Visit note: a rental firm that hires workshop machines to small makers of bags, leather goods and gift boxes.

They want a floor-standing automatic hot melt glue dispenser. The operator lays a blank on a table, and the machine puts glue along a taught path as a line or a fine spray. They would take 200 a year.

**Work.** Blanks measure up to 650 × 500 mm and 35 mm thick. The nozzle runs about 10 mm above the work, at a height set by hand for each job, and lifts clear between runs. Speed is 1,000 mm/s across the table and 200 mm/s up and down. Besides the glue gun the head must carry 3.6 kg, for hirers' own attachments.

**Glue.** It is held at 170 °C and applied at 180 °C, at 0.3 ml/s, from a fill of 4 litres. Pressure must never pass 40 bar. Each hirer uses another glue, so staff must drain it and clean the filter without taking the machine apart.

**Site.** There is one 230 V socket, good for 2,300 W, and shop air at 5 bar. The bay is 1.5 m wide and 1.25 m deep, with an aisle behind. Two people roll the machine in and set it steady on a poor floor. It may weigh 200 kg at most.

**Operator.** He stands or sits on a high stool with his hands full, so starting must not need them. He needs leg room 600 mm wide and 160 mm deep. He leans on the table with 200 N and puts 800 N on the footrest. Fumes must go away from his face. One stop button must cut motion, heat and air, and nothing may restart by itself. Whoever refills the glue must not touch hot metal.

**Abuse.** Hirers teach bad paths. Running into the end of travel at full speed must not break anything.

The designer's answer:

**What has to move**

The field is 650 × 500 mm, and the speed of 1,000 mm/s has to be reached inside it. I can move the work or the nozzle. A table that moves 500 mm under a fixed beam sweeps at least 1,000 mm, comes out at the operator's body, and has to take his 200 N lean while it travels. Fume extraction would have to follow it. I keep the table still and run a bridge over it, front to back, with a carriage along the bridge.

At 1,000 mm/s a screw of 20 mm lead turns at 3,000 rev/min, where a stepper has little torque left. A toothed belt on a 20-tooth, 5 mm pulley moves 100 mm a turn, so 600 rev/min is enough. All three level modules share one 40 × 40 aluminium section, with a trough for a size 15 ball rail and a tunnel for the returning belt. Its second moment is about 61,000 mm⁴, so a 70 N carriage in the middle of the 1,000 mm span sags it 0.35 mm. That is small against a 10 mm nozzle gap.

I estimate the bridge at 13 kg, carriage and lift at 2 kg and the gun at 1.5 kg. With 3.6 kg of attachments, Y moves 20 kg and X moves 7 kg. A 3 N m motor on the 15.9 mm pitch radius pulls 188 N. Counting on half of that, Y gets 94 / 20 = 4.7 m/s² and is at full speed after 106 mm. X has a 1.9 N m motor: 60 N on 7 kg gives about 8.5 m/s².

Two Y motors could lose step with each other and rack the bridge. One double-shaft motor in the middle of the rear rail turns both modules through 12.7 mm cross shafts. With 1.5 N m on each 366 mm shaft, the twist is worth about 0.04 mm at the belt.

The head needs only two heights, down and clear, so a third motor axis would do nothing that an air cylinder can't. A 16 mm bore at 5 bar lifts with 90 N against 50 N for 5.1 kg. Two jammed nuts on a threaded rod set the lower height by hand.

**Getting 180 °C glue to a moving nozzle**

Four litres of glue and its tank on the head would weigh more than everything else there. The melter stands in the base, and a heated hose runs through both cable chains. With its insulation the hose is 16 mm thick. The chains bend at 80 and 90 mm radius, and a divider gives the hose its own lane.

A gear pump would have to circulate glue, or stop and restart, whenever the needle is shut. A piston pump driven by air simply stalls at pressure. The air cylinder is 32 mm bore and the pump rod 12 mm. Going down, 402 N on 113 mm² gives 35.6 bar. Going up, 345 N on the 101 mm² ring gives 34.3 bar. So both strokes deliver, at nearly the same pressure. The regulator's knob stops at 5 bar, because 6 would make 42.7. A relief valve opens at 40 bar, should the regulator fail.

The tank is a welded aluminium box with two 600 W cartridges in a finned floor. Aluminium spreads the heat to the pump head and the manifold. At the gun, air on an 18 mm piston lifts the needle with about 120 N. A spring of about 75 N shuts it against the 50 N that 40 bar puts on a 4 mm stem. Spray air first runs through a 330 mm groove in the back of the heater block, so that it does not chill the glue. A PPS plate slows the block's heat on its way into the lift.

**A frame that gets rolled, leaned on and stood on**

The frame is 40 mm slotted aluminium profile, so panels and brackets fix anywhere on it. A welded steel frame would need every bracket place fixed beforehand. The four swivel castors are good for 100 kg each. The control cabinet hangs on the right and puts roughly 60 kg on each wheel there. Four screw feet then lift the wheels clear of the floor.

The cabinet can't go under the table, which already holds the hot tank and the operator's legs. On the side it brings the width to 1,362 mm.

The table is a perforated laminate sheet on an aluminium grid, with two bearers below. Three fans draw air down through it and out at the back. Under the footrest lie folded 3 mm steel trays. On the longer one, spanning 320 mm, 800 N gives about 29 MPa.

**Making 200 a year**

That volume pays for two extrusion dies and simple drill jigs, but no moulds or press tools. Sheets are laser-cut and bent, with bends that one brake can reach. Blocks are milled from sawn bar, and shafts, needle and nozzle are turned. Many small pieces are tumbled. Large panels get their edges brushed. Ball rails, belts, bearings, motors, couplings, air valves, heaters, chains and all control gear but the motion board are bought.

**Order of assembly and service**

The nuts go into the slots first. The posts slide down over the base ladder's end screws, and the table ladder slides down the posts. Footrest, floor and melter follow, then the table, the Y modules with their cross shafts, the bridge, the gun and the chains. The cabinet is hung and wired, and the rear panel closes the base. Through the rear hatch staff fill the tank, open the drain with a screwdriver over a pull-out pan, and unscrew the filter with its plug. Spent gun heaters are knocked out through holes below them.

**Against the brief**

- Field: met. Travel is 750 × 600 mm, less 3 mm at each end for the controller's limits.
- Height: met. The tip stands 10.6 mm above the table at its lowest. Set for 35 mm work, it still has 15 mm of lift.
- Speed: 1,000 mm/s is reached by the force sums above, but missed near a blank's edges. Front to back, the run-up takes 106 mm and only 47 mm lie beyond a 500 mm blank, so its first and last 60 mm run slower. Side to side, 59 mm against 47 costs 12 mm at each end. Longer travel or stronger motors must mend this, unless the buyer, still to be asked, can do with it. The lift's 200 mm/s is to be tested with its throttles.
- Line or spray: to be tested. The gun sprays with air at its cap and lays a line without. The software for teaching paths isn't in the model yet.
- Extra 3.6 kg: met. The lift has the force, with 63 N counted on against 50 N. The gun covers most of the head plate, so an ear to its left has four M5 threads for an attachment. It is screwed on from behind, because the gun's block stands 6 mm in front of two of them. It may reach 20 mm past the ear's left edge, as only 21 mm remain to the bridge's left carriage at the end stop.
- Glue: the tank holds about 4.5 litres to the brim, so 4 is met. Steady flow at 0.3 ml/s is to be tested, because the pump reverses every 17 to 19 s and the line may thin for a moment.
- Temperature: tank, hose and gun have a controlled zone each. Holding 170 and 180 °C is to be tested.
- Pressure: met at the site's 5 bar, where the pump stalls at 35.6 bar. The relief valve opens only at 40, so if it ever has to work, the pressure passes the limit. How far it overshoots is to be tested. The valve sits past the filter, so a clogged filter cuts it off from the pump. Then only the regulator's stop at 5 bar keeps the pump below 40.
- Draining and filter: both are in reach from the hatch, but not safe yet. The pan holds only 0.8 litre, and carrying about six brimful pans of 170 °C glue from a full tank could burn. So the machine needs eight pans, and a stand as high as the hatch's sill, but the model has only one pan yet. Staff fill each pan to 0.6 litre and slide it with gloves, level through the hatch, onto the stand, which is fenced off in the aisle. They lift the pans only when cold. The pump's check balls can keep the filter under pressure with the air off, so its plug could spray hot glue.
- Power: not shown yet. Heaters take 1,650 W and the two supplies at most 460 W, which leaves 190 of the 2,300 W for the supplies' losses and the heaters' tolerance. If that is too little, the zones must heat in turn.
- Bay: met at 1,362 × 1,095 mm, knobs and the Y chain at its rearmost included. The cabinet door opens sideways, though, so the machine must be rolled out for electrical work.
- Mass: estimated at 170 kg, to be weighed.
- Rolling in: to be tested. A right wheel carries about 60 kg on a flat floor, but on a poor one a wheel can hang free and leave its load to the others. A free left wheel's 25 kg then brings a right one to 85, which is 10 too many for castors of 75 kg. The castors have 100, and are to be tried on such a floor. The screw feet level the machine afterwards.
- Leg room: met, at 673 × 184 mm but for the small brackets in its corners.
- Footrest: to be tested. Trays and rails see 33 MPa at most. But the front rail is held to the posts by screws clamped in upright grooves, so friction carries the load there, and these joints need a trial with 800 N.
- Table: strength isn't proven. One 10 × 6.35 mm rib alone over the 320 mm bay would see 238 MPa, and 6061-T6 yields at about 240. Its neighbours and the sheet share the load; how much is to be worked out, and the ribs widened if need be. The sag under a hand may be some millimetres and is to be tested.
- Hands-free start: met, by a pedal in the recess.
- Stop: power is met. One contact drops the air at once, another the motor supply and the heaters 0.5 s later, and only the Start button resets them. The level axes have no brakes, so without that delay the bridge would coast on. Within it the drivers brake: at 4.7 m/s² the bridge stands after 0.21 s and 106 mm. The stopping distance is to be tested. If the mains fail, the bridge can still coast, at worst to its end stops.
- Fumes: to be tested. The air leaves unfiltered into the aisle, so a filter or a duct is to be worked out.
- Hot metal: missed with the lid off. A hand would fit through the filling neck, so a grid with 8 mm slots, welded in 21 mm above the tank's rim, keeps fingers off the tank. But the grid itself hangs over glue at 170 °C and gets hot. It passes only granules smaller than its slots, and whether they stick to it is to be tested. With the lid on, the cover stands clear of the tank, and its warmth is to be tested.
- End of travel: missed on X with the extra 3.6 kg, to be tested on Y. On X, 3.6 J suit a 5.9 J absorber, but stopping in 7 mm means 71 m/s², and 3.6 kg at the nozzle tip, 0.21 m below the single ball block, then loads that block with 54 N m. The gun adds about 12, and makers allow such a block only about 58. On Y, two such absorbers would together take 11.8 J against 10 J, but with the carriage at one end that side carries at least 12.7 kg, or 6.4 J, and the motor still pushes with 188 N. Over a stroke of 11 mm that makes 8.5 J, so each absorber on Y takes 14.7 J. Only friction holds their blocks in the slots, against about 770 N on average.

Two more weak spots remain. Nothing fences the moving bridge, and the gun's hot block is largely bare. Both need a risk assessment before the first hire.

Still to be put into the model below, all before its release:

1. Fence the bridge with screens, the front one shut by air when the pedal is pressed, gently enough for a hand under it. The run starts only once it has locked, and it unlocks only when bridge and lift stand still; the screens' room in the bay is to be checked.
2. Cover the gun's block with clearance. The cover's room between the hoses, the throttle and the laser is to be worked out, and its warmth tested.
3. Let staff fill the tank without touching the neck's hot grid. Whether a chute or a cooler grid does it is to be worked out, and the warmth tested.
4. Move the relief valve ahead of the filter, let it open early enough to stay under 40 bar, and give the filter a bleed to the tank.
5. Spare the X carriage's ball block with a longer absorber stroke or a second block, to be sized.
6. Add the stand and seven more pans.
7. Lengthen the travel or fit stronger motors, unless the buyer can do with slower edges.
8. Add the software for teaching paths.
9. Add a filter or a duct for the fumes, to be worked out.

design.py (build123d, millimetres) builds the pieces and their assembly, and ends with product, the parts list, where each made piece names the folder of its shop programs. Its other words: bodies: what moves as one, the first standing still; joins: how the copies of a body hold; joints: a tree, each at 0 in the pose drawn; stops: copies that meet at the end of a range; couples: gears, screws, belts and cables; springs: their two ends; cables: drawn only; order: each copy with the way it comes from, and how far; show: about six seconds of the product at work; carries: the load of its use; yearly: how many are made in a year; spec: the ratings, loads, sizes and flows of such a product; drives: what moves each axis; tools: tool points with their payload. Part 1 of 6:

FILE: design.py
"""Three-axis hot melt glue gantry: belt-driven bridge and carriage, air lift, spray gun, melter and control cabinet."""

import math
from collections import defaultdict

from build123d import *


# Sheet and plate gauges
T09, T12, T15, T19, T23, T30, T48, T64, T95 = 0.91, 1.21, 1.52, 1.9, 2.28, 3.04, 4.76, 6.35, 9.53
EDGE_BREAK = 0.25  # brushed onto the cut edges of panels and posts that are too large to tumble
PITCH = {3: 0.5, 4: 0.7, 5: 0.8, 6: 1, 8: 1.25, 12: 1.75}
CLEAR = {3: 3.4, 4: 4.5, 5: 5.5, 6: 6.6, 8: 9}
COUNTERBORE = {3: 6.2, 4: 7.5, 5: 9.5, 8: 14}
CLINCH, STUD_HOLE = {3: 4.2, 4: 5.4, 5: 6.4}, 4  # holes for self-clinching nuts and earth studs
G18, G18_PITCH, G14, G14_PITCH = 9.73, 0.907, 13.16, 1.337  # G1/8 and G1/4 pipe threads

# Frame: 40 x 40 profile, slot 8
PROFILE, SLOT, SLOT_LIP, SLOT_DEPTH, CORE_HOLE = 40, 8.2, 4.5, 12.2, 6.8
HALF = PROFILE / 2
WIDTH = 1040
DEPTH = 1000  # rear of the frame
SIDE_X, INNER_X, OUTER_X = WIDTH / 2 - HALF, WIDTH / 2 - PROFILE, WIDTH / 2
FRONT_Y, REAR_Y = HALF, DEPTH - HALF
CROSS_RAIL, SIDE_RAIL = WIDTH - 2 * PROFILE, DEPTH - 2 * PROFILE
POST_FOOT, POST_TOP = 60, 1100
BASE_Z, TABLE_Z, TOP_Z = 130, 940, 1080
MOTOR_RAIL_Z, BEARER_X = 1060, 180
FLOOR_Z, CEILING_Z, DECK_Z = BASE_Z + HALF, TABLE_Z - HALF, TABLE_Z + HALF
MID_X = 215
CABINET_POST_X, CABINET_RAIL_Z, CABINET_BOLT_Z = OUTER_X + HALF, (220, 900), (300, 820)
CASTOR_X, CASTOR_SET_BACK, CASTOR_SCREWS = 412, 65, 38
CORNER_WALL, CABINET_BOLT_SINK = 5, 16
END_THREAD, FOOT_THREAD, RAIL_THREAD, PORT_THREAD, DECK_SINK = 20, 40, 7, 14, 11.4
KEY_HOLE = 7  # lets the hexagon key reach an end screw

# Table
SHEET_T, HOLE_GRID, HOLE_COLUMNS, HOLE_ROWS, HOLE_D, FIELD_Y = 5, 20, 42, 32, 3, 420
DECK_SCREWS = [(x, y) for x in (-440, 0, 440) for y in (FRONT_Y, REAR_Y)]
PLENUM_SCREWS = [(x, y) for x in (-BEARER_X, BEARER_X) for y in (240, 560, 900)]
PLENUM_LIP_X, PLENUM_LIP_SCREW_X = (-438, 153), (-400, -145, 110)
TABLE_PINS, TABLE_PIN_D, TABLE_PIN_HOLE = ((-400, 900), (400, 900)), 6, 6.5
FINGER_HOLES, FINGER_HOLE = ((-435, 935), (435, 935)), 25
LEDGE_Y, LEDGE_H = (210, 930), 31.75
FAN_X, FAN_Y, FAN_SCREWS, FAN_T, FAN_FLANGE = (-340, 0, 340), 420, 105, 38, 5
LINER_SCREWS = [(FRONT_Y, 990), (FRONT_Y, 1045), (REAR_Y, 990), (REAR_Y, 1020)]

# Panels
RECESS_Y, RECESS_SCREW_Z, PEDAL_HOLE = 185, (265, 800), (75, 195)
PEDAL_X, PEDAL_Y = -43, 100
TREAD_Y, TREAD_W, TREAD_H, TREAD_SCREWS = 112, 140, 36, 80
LONG_TREAD, SHORT_TREAD = 2 * (BEARER_X - HALF), INNER_X - BEARER_X - HALF
SIDE_SCREWS = [(y, z) for y in (230, 570, 910) for z in (BASE_Z, TABLE_Z)]
HOSE_HOLE = (560, 820)
REAR_SCREWS = [(x, z) for x in (-440, 0, 440) for z in (BASE_Z, TABLE_Z)]
HATCH_W, HATCH_H, HATCH_Z, HATCH_LAP = 440, 600, 441, 10
FLOOR_SCREWS = [(x, y) for x in (-BEARER_X, BEARER_X) for y in (230, 580, 920)]
FLOOR_TOP, FLOOR_EARTH = FLOOR_Z + T19, (250, 600)
ISLAND_AT, ISLAND_SCREWS, AIR_UNIT_AT, AIR_UNIT_SCREWS = (350, 330), 60, (380, 900), 35
VALVE_X = (-36, -12, 12, 36)  # pump, lift, needle, spray
PANEL_X, PANEL_Z, PANEL_W, PANEL_H = (MID_X + HALF + INNER_X) / 2, (FLOOR_Z + CEILING_Z) / 2, 244, 768
PANEL_SCREW_X, PANEL_SCREW_Z, CLEAT_SCREW_Z = 113, (-374, 0, 374), (-300, 300)
CONTROL_X, BUTTON_Z, GAUGE_Z, REGULATOR_Z, GAUGE_SCREWS = 60, 285, 187, 89, 26
BUTTON_HOLE = 22.3  # IEC 60947-5-1, 22 mm
GUARD_SCREW_X, GUARD_HOLE, CLIP_X = (-420, -140, 140, 420), (110, 36), (170, 390)

# Belt modules: length along x, underside at z = 0
Y_BEAM, Y_BEAM_MID, X_BEAM, X_BEAM_MID = 901, 497.5, 1106, 70
NUT_SLOT_Z, NUT_LIP, RAIL_SEAT, PORT_Y, PORT_Z = 14, 1.6, 19, 14, 5
AXLE_Z, AXLE_OUT, BLOCK_END, BLOCK_HALF, BLOCK_SINK = 24, 22, 24, 22, 4.4
COVER_SCREW_X, COVER_SCREW_Z = 17, 11
BELT_PITCH, BELT_W, PULLEY_TEETH, PULLEY_W = 5, 15, 20, 20  # HTD 5M
PITCH_R = BELT_PITCH * PULLEY_TEETH / (2 * math.pi)
BELT_BACK, BELT_LAND, BELT_TOOTH = 1.17, 0.57, 1.95
SHAFT_D, SHAFT_STUB, SHAFT_DRIVE, SHAFT_FLAT = 10, 23.5, 40, 4.5
BEARING_D, BEARING_W, BEARING_SEAT = 26, 8, 25.99  # flanged 6000 in an M7 seat; its shaft is ground to k5 and drawn nominal
BEARING_FLANGE_D, BEARING_FLANGE_W, BLOCK_PILOT = 28, 2, 32
SPACER_D, SPACER_L = 14, BLOCK_HALF - BEARING_W - PULLEY_W / 2
GUIDE_PITCH, GUIDE_H, GUIDE_SCREWS, Y_GUIDE, X_GUIDE = 40, 16, 25, 860, 900  # miniature rail 15
CARRIAGE_HALF, CARRIAGE_SIDE, CARRIAGE_SKIRT, CARRIAGE_TOP, CARRIAGE_SINK = 58, 36, 28, 66, 9.3
CLAMP_X, CLAMP_L, CLAMP_W, CLAMP_H, CLAMP_Z, JAW_SCREW = 42.5, 25, 29, 13, 41, (-7.5, 10.5)
JAW_H, JAW_SINK, CLAMP_POCKET_X = 6, 3, 20.5  # each jaw passes over the ball block's end cap and takes up 5, a whole tooth
TENSION_Z, JACK_Y, LOCK_Y, END_SCREW_Y, END_SCREW_Z = 50, 12, 4, 29, 60
CLEAT_T, CLEAT_H, CLEAT_FOOT, CLEAT_SCREW, CLEAT_SPREAD, CLEAT_NUTS = 11, 26, 6, 18, 26, 18
BRACKET_Y, BRACKET_SCREWS = (69, 900), 12
MOTOR_S, MOTOR_SCREWS, MOTOR_PILOT, MOTOR_SHAFT, ENCODER_L = 56.4, 47.14, 38.1, 21, 22  # NEMA 23
X_MOTOR_L, Y_MOTOR_L, MOUNT_L, COUPLING_L, SHAFT_GAP = 76, 112, 42, 30, 3
COUPLING_SCREW_X = 8.5
Y_MOTOR_X = (Y_MOTOR_L + ENCODER_L) / 2
CROSS_SHAFT = SIDE_X - SHAFT_DRIVE - Y_MOTOR_X - MOTOR_SHAFT - 2 * SHAFT_GAP
DRIVE_Y, DRIVE_Z = Y_BEAM_MID + Y_BEAM / 2 + AXLE_OUT, POST_TOP + AXLE_Z
MOTOR_FOOT_SCREWS = (25, 55)
STOP_T, STOP_HEAD, STOP_SCREWS, STOP_SINK = 15.5, (9, 24), (2, 12, 22), 4  # from the face that the carriage meets
BUFFER_D, BUFFER_L, BUFFER_STROKE, BUFFER_Z = 10, 47, 7, 33
Y_STOP_T, Y_STOP_SINK, Y_STOP_BACK, Y_BUFFER_D, Y_BUFFER_L, Y_BUFFER_STROKE = 23, 7.5, 9, 14, 67, 11  # the bridge's larger absorbers; their blocks stand further back
FLAG_Y, FLAG_SCREWS, FLAG_SINK, SENSOR_SCREWS, SENSOR_PAST = 29, (-8, 8), 6.9, (-7, 7), 14  # the flag passes 2 over the sensor, 8 before the stop

BRIDGE_Y, BRIDGE_Z, CARRIAGE_X = 520, POST_TOP + CARRIAGE_TOP, 40
Y_RANGE, X_RANGE, LIFT, NEEDLE_LIFT, PUMP_STROKE = (-320, 280), (-414, 336), 50, 0.8, 50  # X ends an absorber's stroke before the hood bars
X_STOPS = {s: CARRIAGE_X + end + s * CARRIAGE_HALF for s, end in zip((-1, 1), X_RANGE)}
Y_STOPS = {s: BRIDGE_Y + end + s * CARRIAGE_HALF for s, end in zip((-1, 1), Y_RANGE)}

# Bridge: from the middle of the beam's underside
HOOD_HALF, HOOD_TOP, HOOD_LIP, HOOD_BACK, TRAY_Z, SHIELD_TOP, SHIELD_DROP = 464, 142, 24, 107, -10, 24, 96
BAR_W, BAR_SCREWS, BAR_SCREW_Z, HOOD_ANGLE_X, SHIELD_SCREW_X = 19, (-5, 5), HOOD_TOP - HOOD_LIP / 2, 450, (-270, -90, 90, 270)
X_SENSOR = CARRIAGE_X + X_RANGE[1] + SENSOR_PAST
ANGLE_HOLES = (13, 52)
BAR_X = HOOD_HALF - BAR_W / 2
X_CHAIN = dict(radius=80, high=22, wide=46, upper=211, lower=172, drop=23.24, divider=2.5, parted=91)
Y_CHAIN = dict(radius=90, high=22, wide=46, upper=170, lower=170, drop=0, divider=-2.5, parted=22)
TROUGH_Z, TROUGH_PLAY = -66, 1.5  # the X chain lies in a trough of the tray, behind the shield
X_CHAIN_AT, Y_CHAIN_AT = (-160, BRIDGE_Y + 62, BRIDGE_Z + TROUGH_Z), (570, 800, 1010)
CHAIN_TAB, CHAIN_SCREWS, TRAY_SCREW_Y = 8, 12, (640, 920)
BRIDGE_EARTH, TRAY_EARTH = (230, 32), (14, 680)

# Lift: from the carriage's front face, on the cylinder's line, level with the beam's underside
LIFT_X, LIFT_W, LIFT_T, LIFT_DROP = 50, 58, 10, 126
LIFT_SCREWS = [(x, z) for x in (-22, 22) for z in (38, 56)]
Z_GUIDE, Z_GUIDE_MID, Z_GUIDE_PITCH, Z_GUIDE_H, Z_GUIDE_SCREWS, Z_BLOCK = 150, -46, 25, 13, 20, -81  # miniature rail 12
CYLINDER_Y, CYLINDER_Z, LUG_Z, LASER_Z = -35, 46, -23, -31
HEAD_T, HEAD_BACK = 8, -LIFT_T - Z_GUIDE_H
ARM_SCREWS = [(-40, 26), (40, 26), (0, 0)]
HEIGHT_ROD_AT, HEIGHT_ROD_L, HEIGHT_ROD_THREAD, HEIGHT_EAR_Z = (-38, HEAD_BACK - HEAD_T / 2), 80, 8, 40

# Gun: from the needle's axis at the valve body's underside
VALVE_S, VALVE_H, VALVE_CAP, VALVE_SCREWS, SPRAY_H = 34, 71, 10, 25, 20
HEATER_X0, HEATER_HALF, HEATER_Z0, HEATER_Z1, HEATER_CAP, ISOLATOR_T = -56, 18, -9, 84, 25, 6
HEATER_MID = (HEATER_X0 - VALVE_S / 2) / 2
GUN_AT = (57, BRIDGE_Y - CARRIAGE_SIDE + HEAD_BACK - HEAD_T - ISOLATOR_T - T30 - HEATER_HALF, 1041)
GLUE_PORT_Z, AIR_PORT_Z, JOINT_SCREW_Y, JOINT_SCREW_Z = 9, 47, 11, 30
GUN_SCREW_Z, GUARD_SCREW, CARTRIDGE_AT, PROBE_AT, CAP_SCREW_X = (19, 69), (-27, 38), (-47, 11), (-25.5, 8), 15.5
GLUE_RISER, AIR_RISER = (-23, -2.5), (-29.5, 4)
PREHEAT_PORTS, PREHEAT_LANES, PREHEAT_TURNS, PREHEAT_W, PREHEAT_H, PREHEAT_SCREW_Z = ((-40, -8.2), (-23, 7)), (-50, -43, -30), (10, 76), 2.4, 1.5, (2, 44)
GUN_GLAND, GUN_GUARD_L, GUN_PLUG_L = (HEATER_MID + 6, 6, HEATER_Z1 + HEATER_CAP), 70, 16
NOZZLE_TUBE, NOZZLE_BORE, NOZZLE_TIP, SEAT_D = 35, 1.5, 0.8, 2
NOZZLE_SHOULDER, SEAL_BORE, SEAL_LEAD, SEAL_LEAD_ANGLE, SEAL_LEAD_ROUNDS = -8, 9.2, 1, 20, (0.2, 1)  # ISO 3601-2 lead-in for the nozzle's O-ring
PISTON_D, PISTON_Z, PISTON_H, NEEDLE_D, NEEDLE_TIP, CLIP_GROOVE, CLIP_T = 18, 51, 7, 4, -20.5, 3.2, 0.6
BUSH_D, BUSH_H, BUSH_Z, BUSH_WEEP, BUSH_SEALS, NEEDLE_SEALS = 10, 30, 14, 10, (6, 14), (2.5, 25.5)
SPRING_D, SPRING_WIRE, SPRAY_PIPE_D = 12, 1.6, 7.938
SPRING_TOP, TIP_Z, SPRAY_PORT_Z, SPRAY_PIPE_Y, SPRAY_PIPE, THROTTLE_Z = 74, -59, -4.5, -27, 118, 137
ELBOW_AT, ELBOW_STUD = (0, -VALVE_S / 2, -7), 5  # the spray elbow's G1/8 stud carries pipe and throttle

# Melter: from the floor sheet under the tank's middle
MELTER_AT = (0, 790, FLOOR_TOP)
TANK_L, TANK_W, TANK_WALL, TANK_BASE, TANK_FLOOR, TANK_TOP = 203.2, 152.4, 6.35, 75, 95, 275
TANK_CORNER, LEG_WALL = 10, 2
TANK_LEGS = [(x, y) for x in (-118, 118) for y in (-70, 70)]
PUMP_X, PIPE_Y, RELIEF_Y, PIPE_D, FILTER_Z = -70, 40, -35, 12.7, 55
TANK_HEATER_X, TANK_PROBE_X, TANK_EARTH_X = (-25, 55), (2, 28), 85
DRAIN_AT, DRAIN_L, PAN_AT, PAN_W, PAN_L, PAN_H = (16, 30), 36, (-24, 57), 162, 265, 20  # the pan is GN 1/4
MANIFOLD_SCREWS = [(PUMP_X + x, y) for x in (-21, 21) for y in (-48, 55)]
PUMP_SCREWS = [(PUMP_X + x, y) for x in (-25, 25) for y in (-87, 87)]
PUMP_HEAD_H, PUMP_POST_H, BARREL_Z, PUMP_PISTON_Z, PUMP_ROD, TOMMY_HOLE, GLAND_SCREWS = 35, 110, 100, 165, 158, 15.5, 13
BARREL_BORE, ROD_D, ROD_SEAL_D, ROD_SEAL_H, GLAND_PILOT, GLAND_T, FLOAT_L, BALL_PIN_Z, BALL_PIN_HOLE = 16.5, 12, 18, 3.6, 3, 6, 30, 25, 2.98
PUMP_BORE, PUMP_BODY, PUMP_BODY_L, PUMP_POSTS, PUMP_PORTS, PUMP_ROD_OUT = 32, 47, 94, 32.5, (8.2, 85.8), 7 + PUMP_STROKE  # ISO 21287 cylinder 32 x 50
HOT_GUARD_X, HOT_GUARD_EARTH, HOT_GUARD_SCREW_Y = 165, (-60, 40), (-65, 35)
COVER_Z, COVER_SCREWS = 322, [(-60, 304), (100, 304)]
NECK_X, NECK_S, NECK_WALL, NECK_CORNER, NECK_H, LID_PAD_T, NECK_GRID_Z = 31, 127, 1.6, 4, 45, 20, 296

# Cabinet: from its front left bottom corner
CABINET_AT, CABINET_W, CABINET_H = (OUTER_X + PROFILE, 0, 172), 246, 750
CABINET_D, CABINET_LIP = 480, 30
SWITCH_AT, INLET_AT, CABINET_FAN_AT = (134, 561), (150, 70), (140, 640)
PLATE_SCREWS = [(y, z - CABINET_AT[2]) for y in (145, 425) for z in CABINET_RAIL_Z]
PLATE_GAP, WALL_HOLE_Y, WALL_HOLE_Z, ROOF_HOLES = 15, 85, (150, 630), ((123, 190), (50, 430))
BOARD_AT, BOARD_L, BOARD_W, BOARD_T, BOARD_SCREWS = (225, 645), 160, 100, 1.6, (150, 90)
BOARD_PLUGS = {"supply": (-58, -42), "inputs": (8, -42), "valves": (-45, 42), "drivers": (5, 42), "serial": (52, 42)}
DRIVER_AT, DRIVER_SCREWS = ((355, 645), (405, 645)), 112
SUPPLY_48_AT, SUPPLY_48_SCREWS, SUPPLY_24_AT, SUPPLY_24_SCREWS = (210, 450), (50, 150), (360, 480), (77, 105)
SUPPLY_PLATE_SCREWS = [(y, z) for y in (143, 420) for z in (370, 535)]
DIN_Y, DIN_Z, DIN_L, DIN_SCREWS, EARTH_AT = 285, (280, 175, 80), 290, 276, (165, 128)
SUPPLY_48, SUPPLY_24, DIN_POLES = (115, 215), (97, 129), 0.38
DIN_SIZES = {"Breaker": (36, 82, 75, 2), "Contactor": (45, 78, 85, 5), "Heat controller": (72, 90, 65, 8), "Heater relay": (22.5, 90, 100, 2),
             "Terminal row": (250, 50, 48, 48), "Earth row": (62, 50, 48, 10), "Safety relay": (45, 90, 100, 8), "Mains filter": (50, 80, 60, 3)}  # wide, high, deep, poles
CONSOLE_W, CONSOLE_Y, CONSOLE_FRONT, CONSOLE_SLOPE, CONSOLE_ANGLE, CONSOLE_D = 240, 80, 77, 212, 30, 212
BEZEL_SCREWS, SCREEN_SCREWS, SCREEN_CUTOUT = (220, 186), (160, 150), (192, 138)
DOOR_W, DOOR_H, LOCK_IN, LOCK_FLATS, DOOR_EARTH, SHELL_EARTH = 440, 750, 35, 16, (-45, -235), (200, 140)
DOOR_TAB_X, DOOR_TAB_GAP = -40, 1.5

X, Y, Z = Vector(1, 0, 0), Vector(0, 1, 0), Vector(0, 0, 1)
CUT = Mode.SUBTRACT
ON_BASE = (Align.CENTER, Align.CENTER, Align.MIN)


# ---------------------------------------------------------------- features

def at(point, axis=Z, across=None):
    """The place at a point whose z lies along axis, and whose x along across."""
    return Plane(origin=point, x_dir=across or (Y if abs(Vector(axis).X) > 0.9 else X), z_dir=axis).location


def corners(a, b):
    return [(i * a / 2, j * b / 2) for i in (-1, 1) for j in (-1, 1)]


def row(count, pitch):
    return [(k - (count - 1) / 2) * pitch for k in range(count)]


def block(xs, ys, zs, mode=Mode.ADD, radius=0, along=Axis.Z):
    """A box between limits, its edges along one axis rounded."""
    solid = Solid.make_box(*(abs(b - a) for a, b in (xs, ys, zs)), Plane((min(xs), min(ys), min(zs))))
    add(solid.fillet(radius, solid.edges().filter_by(along)) if radius else solid, mode=mode)


def boss(points, way, d, length, mode=Mode.ADD):
    with Locations(*[Plane(origin=p, z_dir=way).location for p in points]):
        Cylinder(d / 2, length, align=ON_BASE, mode=mode)


def holes(points, way, d, depth):
    boss(points, way, d, depth, CUT)


def tapped(points, way, d, depth, pitch=None):
    """Blind threads, the tap drill three pitches deeper."""
    pitch = pitch or PITCH[d]
    holes(points, way, d, depth)
    holes(points, way, round(d - pitch, 1), depth + 3 * pitch)


def counterbored(points, way, screw, depth, sink):
    holes(points, way, CLEAR[screw], depth)
    holes(points, way, COUNTERBORE[screw], sink)


def hexagon(point, way, flats, length, mode=Mode.ADD):
    with BuildSketch(Plane(origin=point, z_dir=way)) as outline:
        RegularPolygon(flats / 2, 6, major_radius=False)
    extrude(outline.sketch, length, dir=way, mode=mode)


def turned(*profile, mode=Mode.ADD):
    """Revolves a closed profile of (diameter, z) about z."""
    with BuildSketch(Plane.XZ) as half:
        Polygon(*[(d / 2, z) for d, z in profile], align=None)
    revolve(half.sketch, Axis.Z, mode=mode)


def groove(d, z, wide):
    """An outside groove down to a diameter, its middle at z."""
    turned((d, z - wide / 2), (2 * d, z - wide / 2), (2 * d, z + wide / 2), (d, z + wide / 2), mode=CUT)


def prism(plane, points, length, mode=Mode.ADD):
    with BuildSketch(plane) as outline:
        Polygon(*points, align=None)
    extrude(outline.sketch, length, dir=plane.z_dir, mode=mode)


def folded(plane, points, t, length):
    """Sheet that lies left of a line of corners, bent at an inside radius of one thickness."""
    line = [Vector(p) for p in points]
    lefts = [Z.cross(b - a).normalized() for a, b in zip(line, line[1:])]
    pairs = list(zip([lefts[0], *lefts], [*lefts, lefts[-1]]))
    other = [p + (a + b) * (t / (1 + a.dot(b))) for p, (a, b) in zip(line, pairs)]
    with BuildSketch(plane) as strip:
        Polygon(*line, *other[::-1], align=None)
        for p, q, (a, b) in list(zip(line, other, pairs))[1:-1]:
            for corner, radius in zip((p, q) if a.cross(b).Z > 0 else (q, p), (2 * t, t)):
                fillet(strip.vertices().sort_by_distance(corner)[0], radius)
    extrude(strip.sketch, length, dir=plane.z_dir)


def break_edges(sheet, t, size):
    """Chamfers outline and openings on both faces. Holes for screws and clinch fasteners stay square; a size of 0 leaves the piece as cut."""
    if size:
        skins = [face for face in sheet.faces() if 2 * face.area / sum(edge.length for edge in face.edges()) > t]
        cuts = {edge for face in sheet.faces() if face not in skins for edge in face.edges()}
        chamfer([edge for face in skins for edge in face.edges() if edge in cuts and not (edge.is_closed and 2 * edge.radius < 12)], size)


# ---------------------------------------------------------------- frame

def frame_section():
    with BuildSketch() as section:
        RectangleRounded(PROFILE, PROFILE, 2)
        side = [(HALF - SLOT_DEPTH, 5.8), (12, 10), (HALF - SLOT_LIP, 10), (HALF - SLOT_LIP, SLOT / 2), (HALF, SLOT / 2)]
        with PolarLocations(0, 4):
            Polygon(*[(x, -y) for x, y in side], *side[::-1], align=None, mode=CUT)
        with GridLocations(30, 30, 2, 2):
            RectangleRounded(6.4, 6.4, 1, mode=CUT)
        Circle(CORE_HOLE / 2, mode=CUT)
    return section.sketch


def make_post():
    with BuildPart() as post:
        extrude(frame_section(), POST_TOP - POST_FOOT)
        chamfer(post.faces().sort_by(Axis.Z)[0].edges(), EDGE_BREAK)  # the open lower end
        holes([(-HALF, 0, z - POST_FOOT) for z in (BASE_Z, TABLE_Z, MOTOR_RAIL_Z)], X, KEY_HOLE, PROFILE)
        holes([(0, -HALF, z - POST_FOOT) for z in (BASE_Z, TABLE_Z, TOP_Z)], Y, KEY_HOLE, PROFILE)
        tapped([(0, 0, 0)], Z, 12, FOOT_THREAD)
    return post.part


def make_cabinet_post():
    with BuildPart() as post:
        extrude(frame_section(), CEILING_Z - POST_FOOT)
        chamfer(post.faces().sort_by(Axis.Z)[0].edges(), EDGE_BREAK)  # the open lower end
        holes([(0, -HALF, z - POST_FOOT) for z in CABINET_RAIL_Z], Y, KEY_HOLE, PROFILE)
        counterbored([(HALF, 0, z - POST_FOOT) for z in CABINET_BOLT_Z], -X, 8, PROFILE, CABINET_BOLT_SINK)
    return post.part


def make_middle_post():
    with BuildPart() as post:
        extrude(frame_section(), CEILING_Z - FLOOR_Z)
    return post.part


def tapped_rail(length, key_holes=()):
    with BuildPart() as rail:
        extrude(frame_section(), length / 2, both=True)
        for s in (-1, 1):
            holes([(0, 0, s * length / 2)], Z * -s, 8, END_THREAD)
        for z in key_holes:
            holes([(-HALF, 0, z)], X, KEY_HOLE, PROFILE)
    return rail.part


def make_side_rail():
    return tapped_rail(SIDE_RAIL)


def make_cross_rail():
    return tapped_rail(CROSS_RAIL, (-BEARER_X, BEARER_X))


def make_castor_plate():
    with BuildPart() as plate:
        block((-55, 55), (-17, CASTOR_SET_BACK + 22), (-T95, 0), radius=6)
        holes([(x, 0, 0) for x in row(2, 2 * CASTOR_SCREWS)], -Z, CLEAR[8], T95)
        holes([(0, CASTOR_SET_BACK, 0)], -Z, 12.5, T95)
    return plate.part


# ---------------------------------------------------------------- table and panels

def make_deck(edge=EDGE_BREAK):
    with BuildPart() as deck:
        block((2 - INNER_X, INNER_X - 2), (10, DEPTH - 10), (0, T64), radius=2)
        with BuildSketch():
            with Locations((0, FIELD_Y)), GridLocations(6 * HOLE_GRID, 4 * HOLE_GRID, HOLE_COLUMNS // 6, HOLE_ROWS // 4):
                RectangleRounded(6 * HOLE_GRID - 10, 4 * HOLE_GRID - 10, 4)
        extrude(amount=T64, mode=CUT)
        with Locations(*[(x, y, T64) for x, y in DECK_SCREWS]):
            CounterSinkHole(CLEAR[5] / 2, DECK_SINK / 2, counter_sink_angle=90)
        holes([(x, y, 0) for x, y in TABLE_PINS], Z, TABLE_PIN_D, T64)
        holes([(x, y, 0) for x, y in FINGER_HOLES], Z, FINGER_HOLE + 15, T64)
        break_edges(deck, T64, edge)
    return deck.part


def make_deck_ledge():
    with BuildPart() as ledge:
        block((-T95 / 2, T95 / 2), LEDGE_Y, (-LEDGE_H / 2, LEDGE_H / 2))
        holes(ledge_holes(), X, CLEAR[5], T95)
    return ledge.part


def ledge_holes():
    return [(-T95 / 2, y, LEDGE_H / 2 - HALF) for y, z in SIDE_SCREWS if z == TABLE_Z]


def make_table_sheet():
    outline = Wire.make_rect(2 * INNER_X - 10, DEPTH - 32, Plane((0, DEPTH / 2, 0)))
    suction = [Wire.make_circle(HOLE_D / 2, Plane((x, FIELD_Y + y, 0))) for x in row(HOLE_COLUMNS, HOLE_GRID) for y in row(HOLE_ROWS, HOLE_GRID)]
    pins = [Wire.make_circle(TABLE_PIN_HOLE / 2, Plane((x, y, 0))) for x, y in TABLE_PINS]
    fingers = [Wire.make_circle(FINGER_HOLE / 2, Plane((x, y, 0))) for x, y in FINGER_HOLES]  # to lift it off its pins
    with BuildPart() as sheet:
        extrude(Face(outline, suction + pins + fingers), SHEET_T, dir=Z, clean=False)
    return sheet.part


def make_plenum_sheet(edge=EDGE_BREAK):
    with BuildPart() as sheet:
        block((2 - INNER_X, INNER_X - 2), (PROFILE + 1, DEPTH - 10), (-T15, 0), radius=2)
        block(PLENUM_LIP_X, (10, 2 * PROFILE), (-T15, 0), radius=2)
        holes([(x, FRONT_Y, 0) for x in PLENUM_LIP_SCREW_X], -Z, CLEAR[5], T15)
        holes([(x, y, 0) for x, y in PLENUM_SCREWS], -Z, CLEAR[5], T15)
        holes([(x, FAN_Y, 0) for x in FAN_X], -Z, 114, T15)
        holes([(x + a, FAN_Y + b, 0) for x in FAN_X for a, b in corners(FAN_SCREWS, FAN_SCREWS)], -Z, CLEAR[4], T15)
        break_edges(sheet, T15, edge)
    return sheet.part


def make_side_liner(edge=EDGE_BREAK):
    low, high, notch = DECK_Z + 1, TOP_Z - 24, MOTOR_RAIL_Z - HALF - 2
    with BuildPart() as liner:
        prism(Plane.YZ, [(8, low), (DEPTH - 8, low), (DEPTH - 8, notch), (DEPTH - 42, notch), (DEPTH - 42, high), (8, high)], T12)
        holes([(0, y, z) for y, z in LINER_SCREWS], X, CLEAR[5], T12)
        break_edges(liner, T12, edge)
    return liner.part


def make_shaft_guard(edge=EDGE_BREAK):
    with BuildPart() as guard:
        folded(Plane.YZ.offset(14 - INNER_X), [(T12, -98), (T12, 100), (-75, 100), (-75, 50)], T12, 2 * INNER_X - 28)
        holes([(x, 0, 0) for x in GUARD_SCREW_X], Y, CLEAR[5], T12)
        holes([(GUARD_HOLE[0], 0, GUARD_HOLE[1])], Y, 20, T12)
        holes([(x, 0, GUARD_HOLE[1]) for x in CLIP_X], Y, 6.4, T12)
        break_edges(guard, T12, edge)
    return guard.part


def make_knee_recess(edge=EDGE_BREAK):
    left, right, high, front = -INNER_X, MID_X - HALF, CEILING_Z - FLOOR_Z - 2, 8
    with BuildPart() as recess:
        folded(Plane.XY.offset(3), [(right, front), (right, RECESS_Y), (left, RECESS_Y), (left, front)], T09, high - 3)
        folded(Plane.YZ.offset(left + 3), [(PROFILE + 1, 0), (RECESS_Y, 0), (RECESS_Y, 10)], T09, right - left - 6)
        for zs in ((0, 44), (high - 42, high)):  # room for the corner brackets
            block((left, right), (0, PROFILE + 1), zs, CUT)
        holes([(left, FRONT_Y, z - FLOOR_Z) for z in RECESS_SCREW_Z], X, CLEAR[5], right - left)
        holes([(right, PEDAL_HOLE[0], PEDAL_HOLE[1] - FLOOR_Z)], -X, 12.3, T09)  # M12 gland
        break_edges(recess, T09, edge)
    return recess.part


def tread(long, edge):
    """An upturned tray between two base rails; it carries the recess's floor."""
    def arch(span):
        return [(span / 2, -TREAD_H), (span / 2, 0), (-span / 2, 0), (-span / 2, -TREAD_H)]

    with BuildPart() as tray:
        folded(Plane.YZ.offset(8 - long / 2), arch(TREAD_W), T30, long - 16)
        folded(Plane.XZ.offset(8 - TREAD_W / 2), arch(long), T30, TREAD_W - 16)
        holes([(-long / 2, y, -HALF) for y in row(2, TREAD_SCREWS)], X, CLEAR[5], long)
        break_edges(tray, T30, edge)
    return tray.part


def make_long_tread(edge=EDGE_BREAK):
    return tread(LONG_TREAD, edge)


def make_short_tread(edge=EDGE_BREAK):
    return tread(SHORT_TREAD, edge)


def make_foot_mat():
    with BuildPart() as mat:
        block((-458, 168), (44, 166), (0, 1), radius=2)
    return mat.part


def make_side_panel(edge=EDGE_BREAK):
    with BuildPart() as panel:
        block((0, T15), (RECESS_Y + 2, DEPTH - 42), (BASE_Z - 10, TABLE_Z + 10), radius=2, along=Axis.X)
        holes([(0, y, z) for y, z in SIDE_SCREWS], X, CLEAR[5], T15)
        holes([(0, *HOSE_HOLE)], X, 50, T15)
        break_edges(panel, T15, edge)
    return panel.part


def floor_nuts():
    """Where the floor's clinch nuts stand, by thread."""
    units = ((ISLAND_AT, ISLAND_SCREWS), (AIR_UNIT_AT, AIR_UNIT_SCREWS))
    return {4: [(x + s * spread, y, 0) for (x, y), spread in units for s in (-1, 1)], 5: [(MELTER_AT[0] + x, MELTER_AT[1] + y, 0) for x, y in TANK_LEGS]}


def make_floor_sheet(edge=EDGE_BREAK):
    with BuildPart() as floor:
        block((3 - INNER_X, INNER_X - 3), (RECESS_Y + 2, DEPTH - 10), (0, T19), radius=2)
        holes([(x, y, 0) for x, y in FLOOR_SCREWS], Z, CLEAR[5], T19)
        holes([(s * BEARER_X, MELTER_AT[1] + y, 0) for s in (-1, 1) for y in HOT_GUARD_SCREW_Y], Z, CLEAR[5], T19)
        holes([(*FLOOR_EARTH, 0)], Z, STUD_HOLE, T19)
        for d, points in floor_nuts().items():
            holes(points, Z, CLINCH[d], T19)
        break_edges(floor, T19, edge)
    return floor.part


def make_rear_panel(edge=EDGE_BREAK):
    with BuildPart() as panel:
        with BuildSketch(Plane.XZ):
            with Locations((0, PANEL_Z)):
                RectangleRounded(2 * INNER_X - 4, TABLE_Z - BASE_Z + 24, 2)
            with Locations((0, HATCH_Z)):
                RectangleRounded(HATCH_W - 2 * HATCH_LAP, HATCH_H - 2 * HATCH_LAP, 8, mode=CUT)
            with Locations((0, 830)), GridLocations(140, 16, 6, 6):
                SlotOverall(120, 7, mode=CUT)
            with Locations(*REAR_SCREWS):
                Circle(CLEAR[5] / 2, mode=CUT)
            with Locations((AIR_UNIT_AT[0], FLOOR_TOP + 130)):
                Circle(14, mode=CUT)
        extrude(amount=-T12)
        break_edges(panel, T12, edge)
    return panel.part


def door_leaf(wide, high, edge, studs=()):
    """Hinged along x = 0; the lock's hole near the far edge has two flats."""
    with BuildPart() as leaf:
        block((-wide, 0), (-high / 2, high / 2), (0, T15), radius=4)
        with BuildSketch(Plane((LOCK_IN - wide, 0, 0))):
            Circle(9.7)
            Rectangle(20, LOCK_FLATS + 0.4, mode=Mode.INTERSECT)
        extrude(amount=T15, mode=CUT)
        for x, y in studs:
            holes([(x, y, 0)], Z, STUD_HOLE, T15)
        break_edges(leaf, T15, edge)
    return leaf.part


def make_door_tab():
    """It stands under the opening's top edge, so that only an open door lifts off its hinges."""
    with BuildPart() as tab:
        block((-20, 20), (-T30, 0), (-14, 0), radius=1, along=Axis.Y)
    return tab.part


def make_filling_hatch(edge=EDGE_BREAK):
    return door_leaf(HATCH_W, HATCH_H, edge)


def gauge_screws():
    return [(GAUGE_SCREWS * math.sin(math.radians(a)), GAUGE_SCREWS * math.cos(math.radians(a))) for a in (0, 120, 240)]


def make_air_panel(edge=EDGE_BREAK):
    with BuildPart() as panel:
        with BuildSketch(Plane.XZ):
            RectangleRounded(PANEL_W, PANEL_H, 2)
            for s in (-1, 1):
                for z, d in ((BUTTON_Z, BUTTON_HOLE), (GAUGE_Z, 43), (REGULATOR_Z, 33.5)):
                    with Locations((s * CONTROL_X, z)):
                        Circle(d / 2, mode=CUT)
                with Locations(*[(s * CONTROL_X + x, GAUGE_Z + z) for x, z in gauge_screws()]):
                    Circle(CLINCH[3] / 2, mode=CUT)
                with Locations(*[(s * PANEL_SCREW_X, z) for z in PANEL_SCREW_Z]):
                    Circle(CLEAR[4] / 2, mode=CUT)
        extrude(amount=-T15)
        break_edges(panel, T15, edge)
    return panel.part


def make_panel_cleat():
    with BuildPart() as cleat:
        folded(Plane.XY.offset(1 - PANEL_H / 2), [(0, 30), (0, T15), (18, T15)], T19, PANEL_H - 2)
        holes([(0, FRONT_Y, z) for z in CLEAT_SCREW_Z], X, CLEAR[5], T19)
        holes([(INNER_X - PANEL_X - PANEL_SCREW_X, T15, z) for z in PANEL_SCREW_Z], Y, CLINCH[4], T19)
    return cleat.part


# ---------------------------------------------------------------- belt modules

def module_section():
    """An open trough for the ball rail, a tunnel for the returning belt, a slot 6 in each side."""
    lip, z = HALF - NUT_LIP, NUT_SLOT_Z
    with BuildSketch() as section:
        Polygon((0, 0), (HALF - 0.5, 0), (HALF, 0.5), (HALF, z - 3.1), (lip, z - 3.1), (lip, z - 5.5), (15.8, z - 5.5), (13.8, z - 3.5),
                (13.8, z + 3.5), (15.8, z + 5.5), (lip, z + 5.5), (lip, z + 3.1), (HALF, z + 3.1), (HALF, 26), (19.2, 26.8), (HALF, 27.6),
                (HALF, 33), (19, 34), (19, 35), (HALF, 36), (HALF, 39), (19.2, 40), (17.8, 40), (17, 39), (17, 22), (11.5, 22),
                (10, RAIL_SEAT), (0, RAIL_SEAT), align=None)
        with Locations((PORT_Y, PORT_Z)):
            Circle(1.65, mode=CUT)
        mirror(about=Plane.YZ)
        with Locations((0, 8)):
            RectangleRounded(19, 10, 1, mode=CUT)
    return section.sketch


def guide_holes(length, pitch=GUIDE_PITCH):
    return row(int((length - 12) // pitch) + 1, pitch)


def module_beam(length, guide, guide_mid):
    with BuildPart() as beam:
        extrude(Plane.YZ * module_section(), length / 2, both=True)
        holes([(guide_mid + x, 0, RAIL_SEAT) for x in guide_holes(guide)], -Z, 3, RAIL_THREAD)
        for s in (-1, 1):
            holes([(s * length / 2, y, PORT_Z) for y in (-PORT_Y, PORT_Y)], X * -s, 4, PORT_THREAD)
    return beam.part


def make_y_beam():
    return module_beam(Y_BEAM, Y_GUIDE, 0)


def make_x_beam():
    return module_beam(X_BEAM, X_GUIDE, -X_BEAM_MID)


def make_end_block():
    """The pulley's axis is y; the beam butts on the -x face."""
    with BuildPart() as end:
        block((-AXLE_OUT, BLOCK_END), (-BLOCK_HALF, BLOCK_HALF), (-AXLE_Z, AXLE_Z))
        fillet(end.edges().filter_by(Axis.Y).group_by(Axis.X)[-1].sort_by(Axis.Z)[-1], 4)
        block((-AXLE_OUT, 18.8), (-12, 12), (-21, 21), CUT, 6.8, Axis.X)
        holes([(0, -BLOCK_HALF, 0)], Y, BEARING_SEAT, 2 * BLOCK_HALF)
        for s in (-1, 1):
            holes([(0, s * BLOCK_HALF, 0)], Y * -s, BLOCK_PILOT, BEARING_FLANGE_W)  # the bearing's flange stops on its floor
            tapped([(x, s * BLOCK_HALF, z) for x, z in corners(2 * COVER_SCREW_X, 2 * COVER_SCREW_Z)], Y * -s, 4, 9.6)
        counterbored([(BLOCK_END, y, PORT_Z - AXLE_Z) for y in (-PORT_Y, PORT_Y)], -X, 4, AXLE_OUT + BLOCK_END, BLOCK_SINK)
        for y in row(4, 5):  # grooves over the top and down the end
            block((-AXLE_OUT, BLOCK_END), (y - 1.3, y + 1.3), (AXLE_Z - 1, AXLE_Z), CUT)
            block((BLOCK_END - 1, BLOCK_END), (y - 1.3, y + 1.3), (-AXLE_Z, AXLE_Z), CUT)
    return end.part


def make_bearing_cover():
    with BuildPart() as cover:
        block((-AXLE_OUT, AXLE_OUT), (1 - AXLE_Z, AXLE_Z - 1), (0, T15), radius=3)
        holes([(0, 0, 0)], Z, SHAFT_D + 6, T15)
        holes([(x, -COVER_SCREW_Z, 0) for x in (-COVER_SCREW_X, COVER_SCREW_X)], Z, CLEAR[4], T15)
    return cover.part


def pulley_shaft(reach):
    with BuildPart() as shaft:
        boss([(0, 0, -SHAFT_STUB)], Z, SHAFT_D, SHAFT_STUB + reach)
        chamfer(shaft.edges().filter_by(GeomType.CIRCLE), 0.5)
        boss([(0, 0, PULLEY_W / 2)], Z, SPACER_D, SPACER_L)  # the shoulder between pulley and bearing
        block((-SHAFT_D, -SHAFT_FLAT), (-SHAFT_D, SHAFT_D), (-4, 4), CUT)
    return shaft.part


def make_idler_shaft():
    return pulley_shaft(SHAFT_STUB)


def make_drive_shaft():
    return pulley_shaft(SHAFT_DRIVE)


def make_pulley_spacer():
    with BuildPart() as spacer:
        turned((10.2, 0), (SPACER_D, 0), (SPACER_D, SPACER_L - 0.3), (SPACER_D - 0.6, SPACER_L), (10.2, SPACER_L))
    return spacer.part


def make_cross_shaft():
    with BuildPart() as shaft:
        turned((0, 0), (9, 0), (10, 0.5), (10, 16), (12.7, 17.5), (12.7, CROSS_SHAFT - 18.5), (8, CROSS_SHAFT - 16), (8, CROSS_SHAFT - 0.5),
               (7, CROSS_SHAFT), (0, CROSS_SHAFT))
    return shaft.part


def carriage_blank():
    """A saddle over the beam: two feet stand on the ball block, and a belt clamp lies in a pocket at each end."""
    seat, ends = RAIL_SEAT + GUIDE_H, (-CARRIAGE_HALF, CARRIAGE_HALF)
    with BuildPart() as saddle:
        block(ends, (-CARRIAGE_SIDE, CARRIAGE_SIDE), (CARRIAGE_SKIRT, CARRIAGE_TOP))
        block(ends, (-HALF - 2, HALF + 2), (CARRIAGE_SKIRT, 42), CUT)
        for s in (-1, 1):
            block((-20, 20), (s * 8.5, s * 15.3), (seat, 42))
            block((s * CLAMP_POCKET_X, s * (CARRIAGE_HALF + 10)), (-15, 15), (42, CLAMP_Z + CLAMP_H + 0.3), CUT, 6.5)
        counterbored([(x, y, CARRIAGE_TOP) for x, y in corners(GUIDE_SCREWS, GUIDE_SCREWS)], -Z, 3, CARRIAGE_TOP - seat, CARRIAGE_SINK)
        for s in (-1, 1):
            tapped([(s * CARRIAGE_HALF, y, END_SCREW_Z) for y in (-END_SCREW_Y, END_SCREW_Y)], X * -s, 3, 9)
    return saddle.part


def make_y_carriage():
    blank = carriage_blank()
    with BuildPart() as carriage:
        add(blank)
        tapped([(x, y, CARRIAGE_TOP) for x, y in corners(2 * (HALF + CLEAT_SCREW), 2 * CLEAT_SPREAD)], -Z, 5, 12)
        tapped([(x, -FLAG_Y, CARRIAGE_SKIRT) for x in FLAG_SCREWS], Z, 3, 7)
    return carriage.part


def make_x_carriage():
    blank = carriage_blank()
    with BuildPart() as carriage:
        add(blank)
        tapped([(x, y, CARRIAGE_TOP) for x, y in ARM_SCREWS], -Z, 4, 11)
        tapped([(LIFT_X - CARRIAGE_X + x, -CARRIAGE_SIDE, z) for x, z in LIFT_SCREWS], Y, 5, 9)
        tapped([(x, FLAG_Y, CARRIAGE_SKIRT) for x in FLAG_SCREWS], Z, 3, 7)
    return carriage.part


def make_home_flag():
    with BuildPart() as flag:
        block((-15, 15), (-6, 6), (0, T30), radius=1)
        with Locations(*[(x, 0, T30) for x in FLAG_SCREWS]):
            CounterSinkHole(CLEAR[3] / 2, FLAG_SINK / 2, counter_sink_angle=90)
    return flag.part


def stop_block(d, t, sink, rounded):
    """rounded: how many of the corners under the head; the larger nut needs the rear one."""
    sides, foot = (-t / 2, t / 2), 21
    with BuildPart() as stop:
        block((STOP_SCREWS[0] - 6, STOP_SCREWS[-1] + 6), sides, (4, foot))
        block(STOP_HEAD, sides, (foot, BUFFER_Z + d / 2 + 3))
        fillet(stop.edges().filter_by(Axis.Y).group_by(Axis.Z)[1].sort_by(Axis.X)[1:1 + rounded], 3.5)
        counterbored([(x, t / 2, NUT_SLOT_Z) for x in STOP_SCREWS], -Y, 4, t, sink)
        holes([(x, -t / 2, NUT_SLOT_Z) for x in STOP_SCREWS], Y, COUNTERBORE[4], sink)  # it fits either way round
        holes([(STOP_HEAD[0], 0, BUFFER_Z)], X, d, BUFFER_L)
    return stop.part


def make_end_stop():  # M10 x 1
    return stop_block(BUFFER_D, STOP_T, STOP_SINK, 2)


def make_y_end_stop():  # M14 x 1.5
    return stop_block(Y_BUFFER_D, Y_STOP_T, Y_STOP_SINK, 1)


def make_tension_plate():
    with BuildPart() as plate:
        block((0, T30), (-CARRIAGE_SIDE, CARRIAGE_SIDE), (42, CARRIAGE_TOP), radius=1, along=Axis.X)
        for s in (-1, 1):
            holes([(0, s * END_SCREW_Y, END_SCREW_Z), (0, s * LOCK_Y, TENSION_Z)], X, CLEAR[3], T30)
            holes([(0, s * JACK_Y, TENSION_Z)], X, 3, T30)
    return plate.part


def make_belt_clamp():
    with BuildPart() as clamp:
        Box(CLAMP_L, CLAMP_W, CLAMP_H, align=ON_BASE)
        counterbored([(JAW_SCREW[0], s * JAW_SCREW[1], CLAMP_H) for s in (-1, 1)], -Z, 3, CLAMP_H, JAW_SINK)
        tapped([(CLAMP_L / 2, s * LOCK_Y, TENSION_Z - CLAMP_Z) for s in (-1, 1)], -X, 3, 12)
    return clamp.part


def make_belt_jaw():  # five grooves for an HTD 5M belt
    with BuildPart() as jaw:
        block((-CLAMP_L / 2, CLAMP_L / 2), (-CLAMP_W / 2, CLAMP_W / 2), (-JAW_H, 0))
        block((-CLAMP_L, CLAMP_L), (-7.8, 7.8), (-2.3, 0), CUT)
        with BuildSketch(Plane.XY.offset(-3.7)):
            with GridLocations(BELT_PITCH, 1, 5, 1):
                RectangleRounded(3, 17.2, 1.3)
        extrude(amount=3.7, mode=CUT)
        holes([(JAW_SCREW[0], s * JAW_SCREW[1], 0) for s in (-1, 1)], -Z, 3, JAW_H)
    return jaw.part


def make_module_bracket():
    with BuildPart() as bracket:
        block((0, T95), (-21, 21), (-22, 44), radius=3, along=Axis.X)
        for z, screw in ((0, 5), (HALF + NUT_SLOT_Z, 4)):
            holes([(0, s * BRACKET_SCREWS, z) for s in (-1, 1)], X, CLEAR[screw], T95)
    return bracket.part


def beam_cleat(wide, nuts, feet):
    with BuildPart() as cleat:
        prism(Plane.YZ.offset(-wide / 2), [(0, 0), (25, 0), (25, CLEAT_FOOT), (CLEAT_T, CLEAT_FOOT), (CLEAT_T, CLEAT_H), (0, CLEAT_H)], wide)
        holes([(x, 0, NUT_SLOT_Z) for x in nuts], Y, CLEAR[4], CLEAT_T)
        holes([(x, CLEAT_SCREW, 0) for x in feet], Z, CLEAR[5], CLEAT_FOOT)
    return cleat.part


def make_wide_cleat():
    return beam_cleat(2 * CARRIAGE_SIDE - 2, (-CLEAT_NUTS, CLEAT_NUTS), (-CLEAT_SPREAD, CLEAT_SPREAD))


def make_narrow_cleat():
    return beam_cleat(16, (0,), (0,))


def make_motor_mount():  # NEMA 23 face
    with BuildPart() as mount:
        block((-28, 28), (-28, 28), (0, MOUNT_L), radius=4)
        boss([(0, 0, 0)], -Z, BLOCK_PILOT - 0.05, BEARING_FLANGE_W - 0.4)  # pilot in the end block
        holes([(0, 0, 0)], -Z, BEARING_FLANGE_D + 0.5, BEARING_FLANGE_W)
        for d, depth in ((MOTOR_PILOT + 0.2, 2), (27, MOUNT_L - 2), (22, MOUNT_L)):
            holes([(0, 0, MOUNT_L)], -Z, d, depth)
        counterbored([(x, y, MOUNT_L) for x, y in corners(2 * COVER_SCREW_X, 2 * COVER_SCREW_Z)], -Z, 4, MOUNT_L, 20)
        tapped([(x, y, MOUNT_L) for x, y in corners(MOTOR_SCREWS, MOTOR_SCREWS)], -Z, 4, 10)
        holes([(s * COUPLING_SCREW_X, 28, z) for s in (-1, 1) for z in (9, 30)], -Y, 6.5, 22)  # in line with the coupling's four screws, from below
    return mount.part


def make_motor_bracket():  # NEMA 23 face
    foot = MOTOR_RAIL_Z + HALF - DRIVE_Z
    with BuildPart() as bracket:
        folded(Plane.XZ.offset(-29), [(-68, foot), (0, foot), (0, 30)], T30, 58)
        holes([(0, 0, 0)], -X, MOTOR_PILOT + 0.2, T30)
        holes([(0, y, z) for y, z in corners(MOTOR_SCREWS, MOTOR_SCREWS)], -X, CLEAR[4], T30)
        holes([(-x, REAR_Y - DRIVE_Y, foot) for x in MOTOR_FOOT_SCREWS], Z, CLEAR[5], T30)
    return bracket.part


# ---------------------------------------------------------------- bridge

def chain_screws(chain, end):
    """The two screws of a chain's "upper" or "lower" end, from the middle of its bend."""
    return [(chain[end] + CHAIN_TAB, s * CHAIN_SCREWS) for s in (-1, 1)]


def beam_screws():
    """In the beam's rear slot: the sheets' own screws, the end stops', and the sensor's."""
    stops = [x + s * a for s, x in X_STOPS.items() for a in STOP_SCREWS]
    return [(x, HALF, NUT_SLOT_Z) for x in (*SHIELD_SCREW_X, *stops, *[X_SENSOR + a for a in SENSOR_SCREWS])]


def make_splash_shield(edge=EDGE_BREAK):
    with BuildPart() as shield:
        folded(Plane.YZ.offset(2 - HOOD_HALF), [(HALF, SHIELD_TOP), (HALF, T12 - SHIELD_DROP), (HALF - 12, T12 - SHIELD_DROP)], T12, 2 * HOOD_HALF - 4)
        holes(beam_screws(), Y, CLEAR[4], T12)
        break_edges(shield, T12, edge)
    return shield.part


def make_bridge_tray(edge=EDGE_BREAK):
    """A trough for the X chain, and behind it a ledge for the hood's angles."""
    wall, floor, ledge = HALF + T12, TROUGH_Z - T12, TRAY_Z - T12
    back = X_CHAIN_AT[1] - BRIDGE_Y + X_CHAIN["wide"] / 2 + TROUGH_PLAY + T12
    with BuildPart() as tray:
        folded(Plane.YZ.offset(2 - HOOD_HALF), [(wall, SHIELD_TOP), (wall, floor), (back, floor), (back, ledge), (HOOD_BACK, ledge)], T12, 2 * HOOD_HALF - 4)
        holes(beam_screws(), Y, CLEAR[4], 2 * T12)
        holes([(s * HOOD_ANGLE_X, HOOD_BACK - ANGLE_HOLES[0], TRAY_Z) for s in (-1, 1)], -Z, CLEAR[4], T12)
        holes([(*BRIDGE_EARTH, TROUGH_Z)], -Z, STUD_HOLE, T12)
        holes([(X_CHAIN_AT[0] + x, X_CHAIN_AT[1] - BRIDGE_Y + y, TROUGH_Z) for x, y in chain_screws(X_CHAIN, "lower")], -Z, CLEAR[3], T12)
        break_edges(tray, T12, edge)
    return tray.part

def make_hood(edge=EDGE_BREAK):
    back = HOOD_BACK + T09
    with BuildPart() as hood:
        folded(Plane.YZ.offset(-HOOD_HALF), [(back, TRAY_Z - T12), (back, HOOD_TOP), (-HALF, HOOD_TOP), (-HALF, HOOD_TOP - HOOD_LIP)], T09, 2 * HOOD_HALF)
        holes([(s * BAR_X, -HALF, BAR_SCREW_Z) for s in (-1, 1)], Y, CLEAR[5], T09)
        holes([(s * HOOD_ANGLE_X, HOOD_BACK, TRAY_Z + ANGLE_HOLES[1]) for s in (-1, 1)], Y, CLEAR[4], T09)
        break_edges(hood, T09, edge)
    return hood.part


def make_hood_bar():
    with BuildPart() as bar:
        block((-BAR_W / 2, BAR_W / 2), (-T48, 0), (0.5, HOOD_TOP - 1), radius=1, along=Axis.Y)
        holes([(x, 0, NUT_SLOT_Z) for x in BAR_SCREWS], -Y, CLEAR[4], T48)
        holes([(0, 0, BAR_SCREW_Z)], -Y, CLEAR[5], T48)
    return bar.part


def make_chain_tray(edge=EDGE_BREAK):
    low = Y_CHAIN_AT[2] - TOP_Z - T15
    with BuildPart() as tray:
        folded(Plane.XZ.offset(-955), [(0, 12), (0, low), (80, low), (80, low + 16)], T15, 350)
        holes([(0, y, 0) for y in TRAY_SCREW_Y], X, CLEAR[5], T15)
        holes([(*TRAY_EARTH, low)], Z, STUD_HOLE, T15)
        holes([(Y_CHAIN_AT[0] - OUTER_X + b, Y_CHAIN_AT[1] - a, low) for a, b in chain_screws(Y_CHAIN, "lower")], Z, CLEAR[3], T15)
        break_edges(tray, T15, edge)
    return tray.part


def make_chain_bracket():
    top = Y_CHAIN_AT[2] + 2 * Y_CHAIN["radius"] - BRIDGE_Z
    with BuildPart() as bracket:
        folded(Plane.YZ.offset(-23), [(125, top), (HALF, top), (HALF, 4)], T15, 46)
        holes([(x, HALF, NUT_SLOT_Z) for x in row(2, 24)], Y, CLEAR[4], T15)
        holes([(b, Y_CHAIN_AT[1] - BRIDGE_Y - a, top) for a, b in chain_screws(Y_CHAIN, "upper")], -Z, CLEAR[3], T15)
    return bracket.part
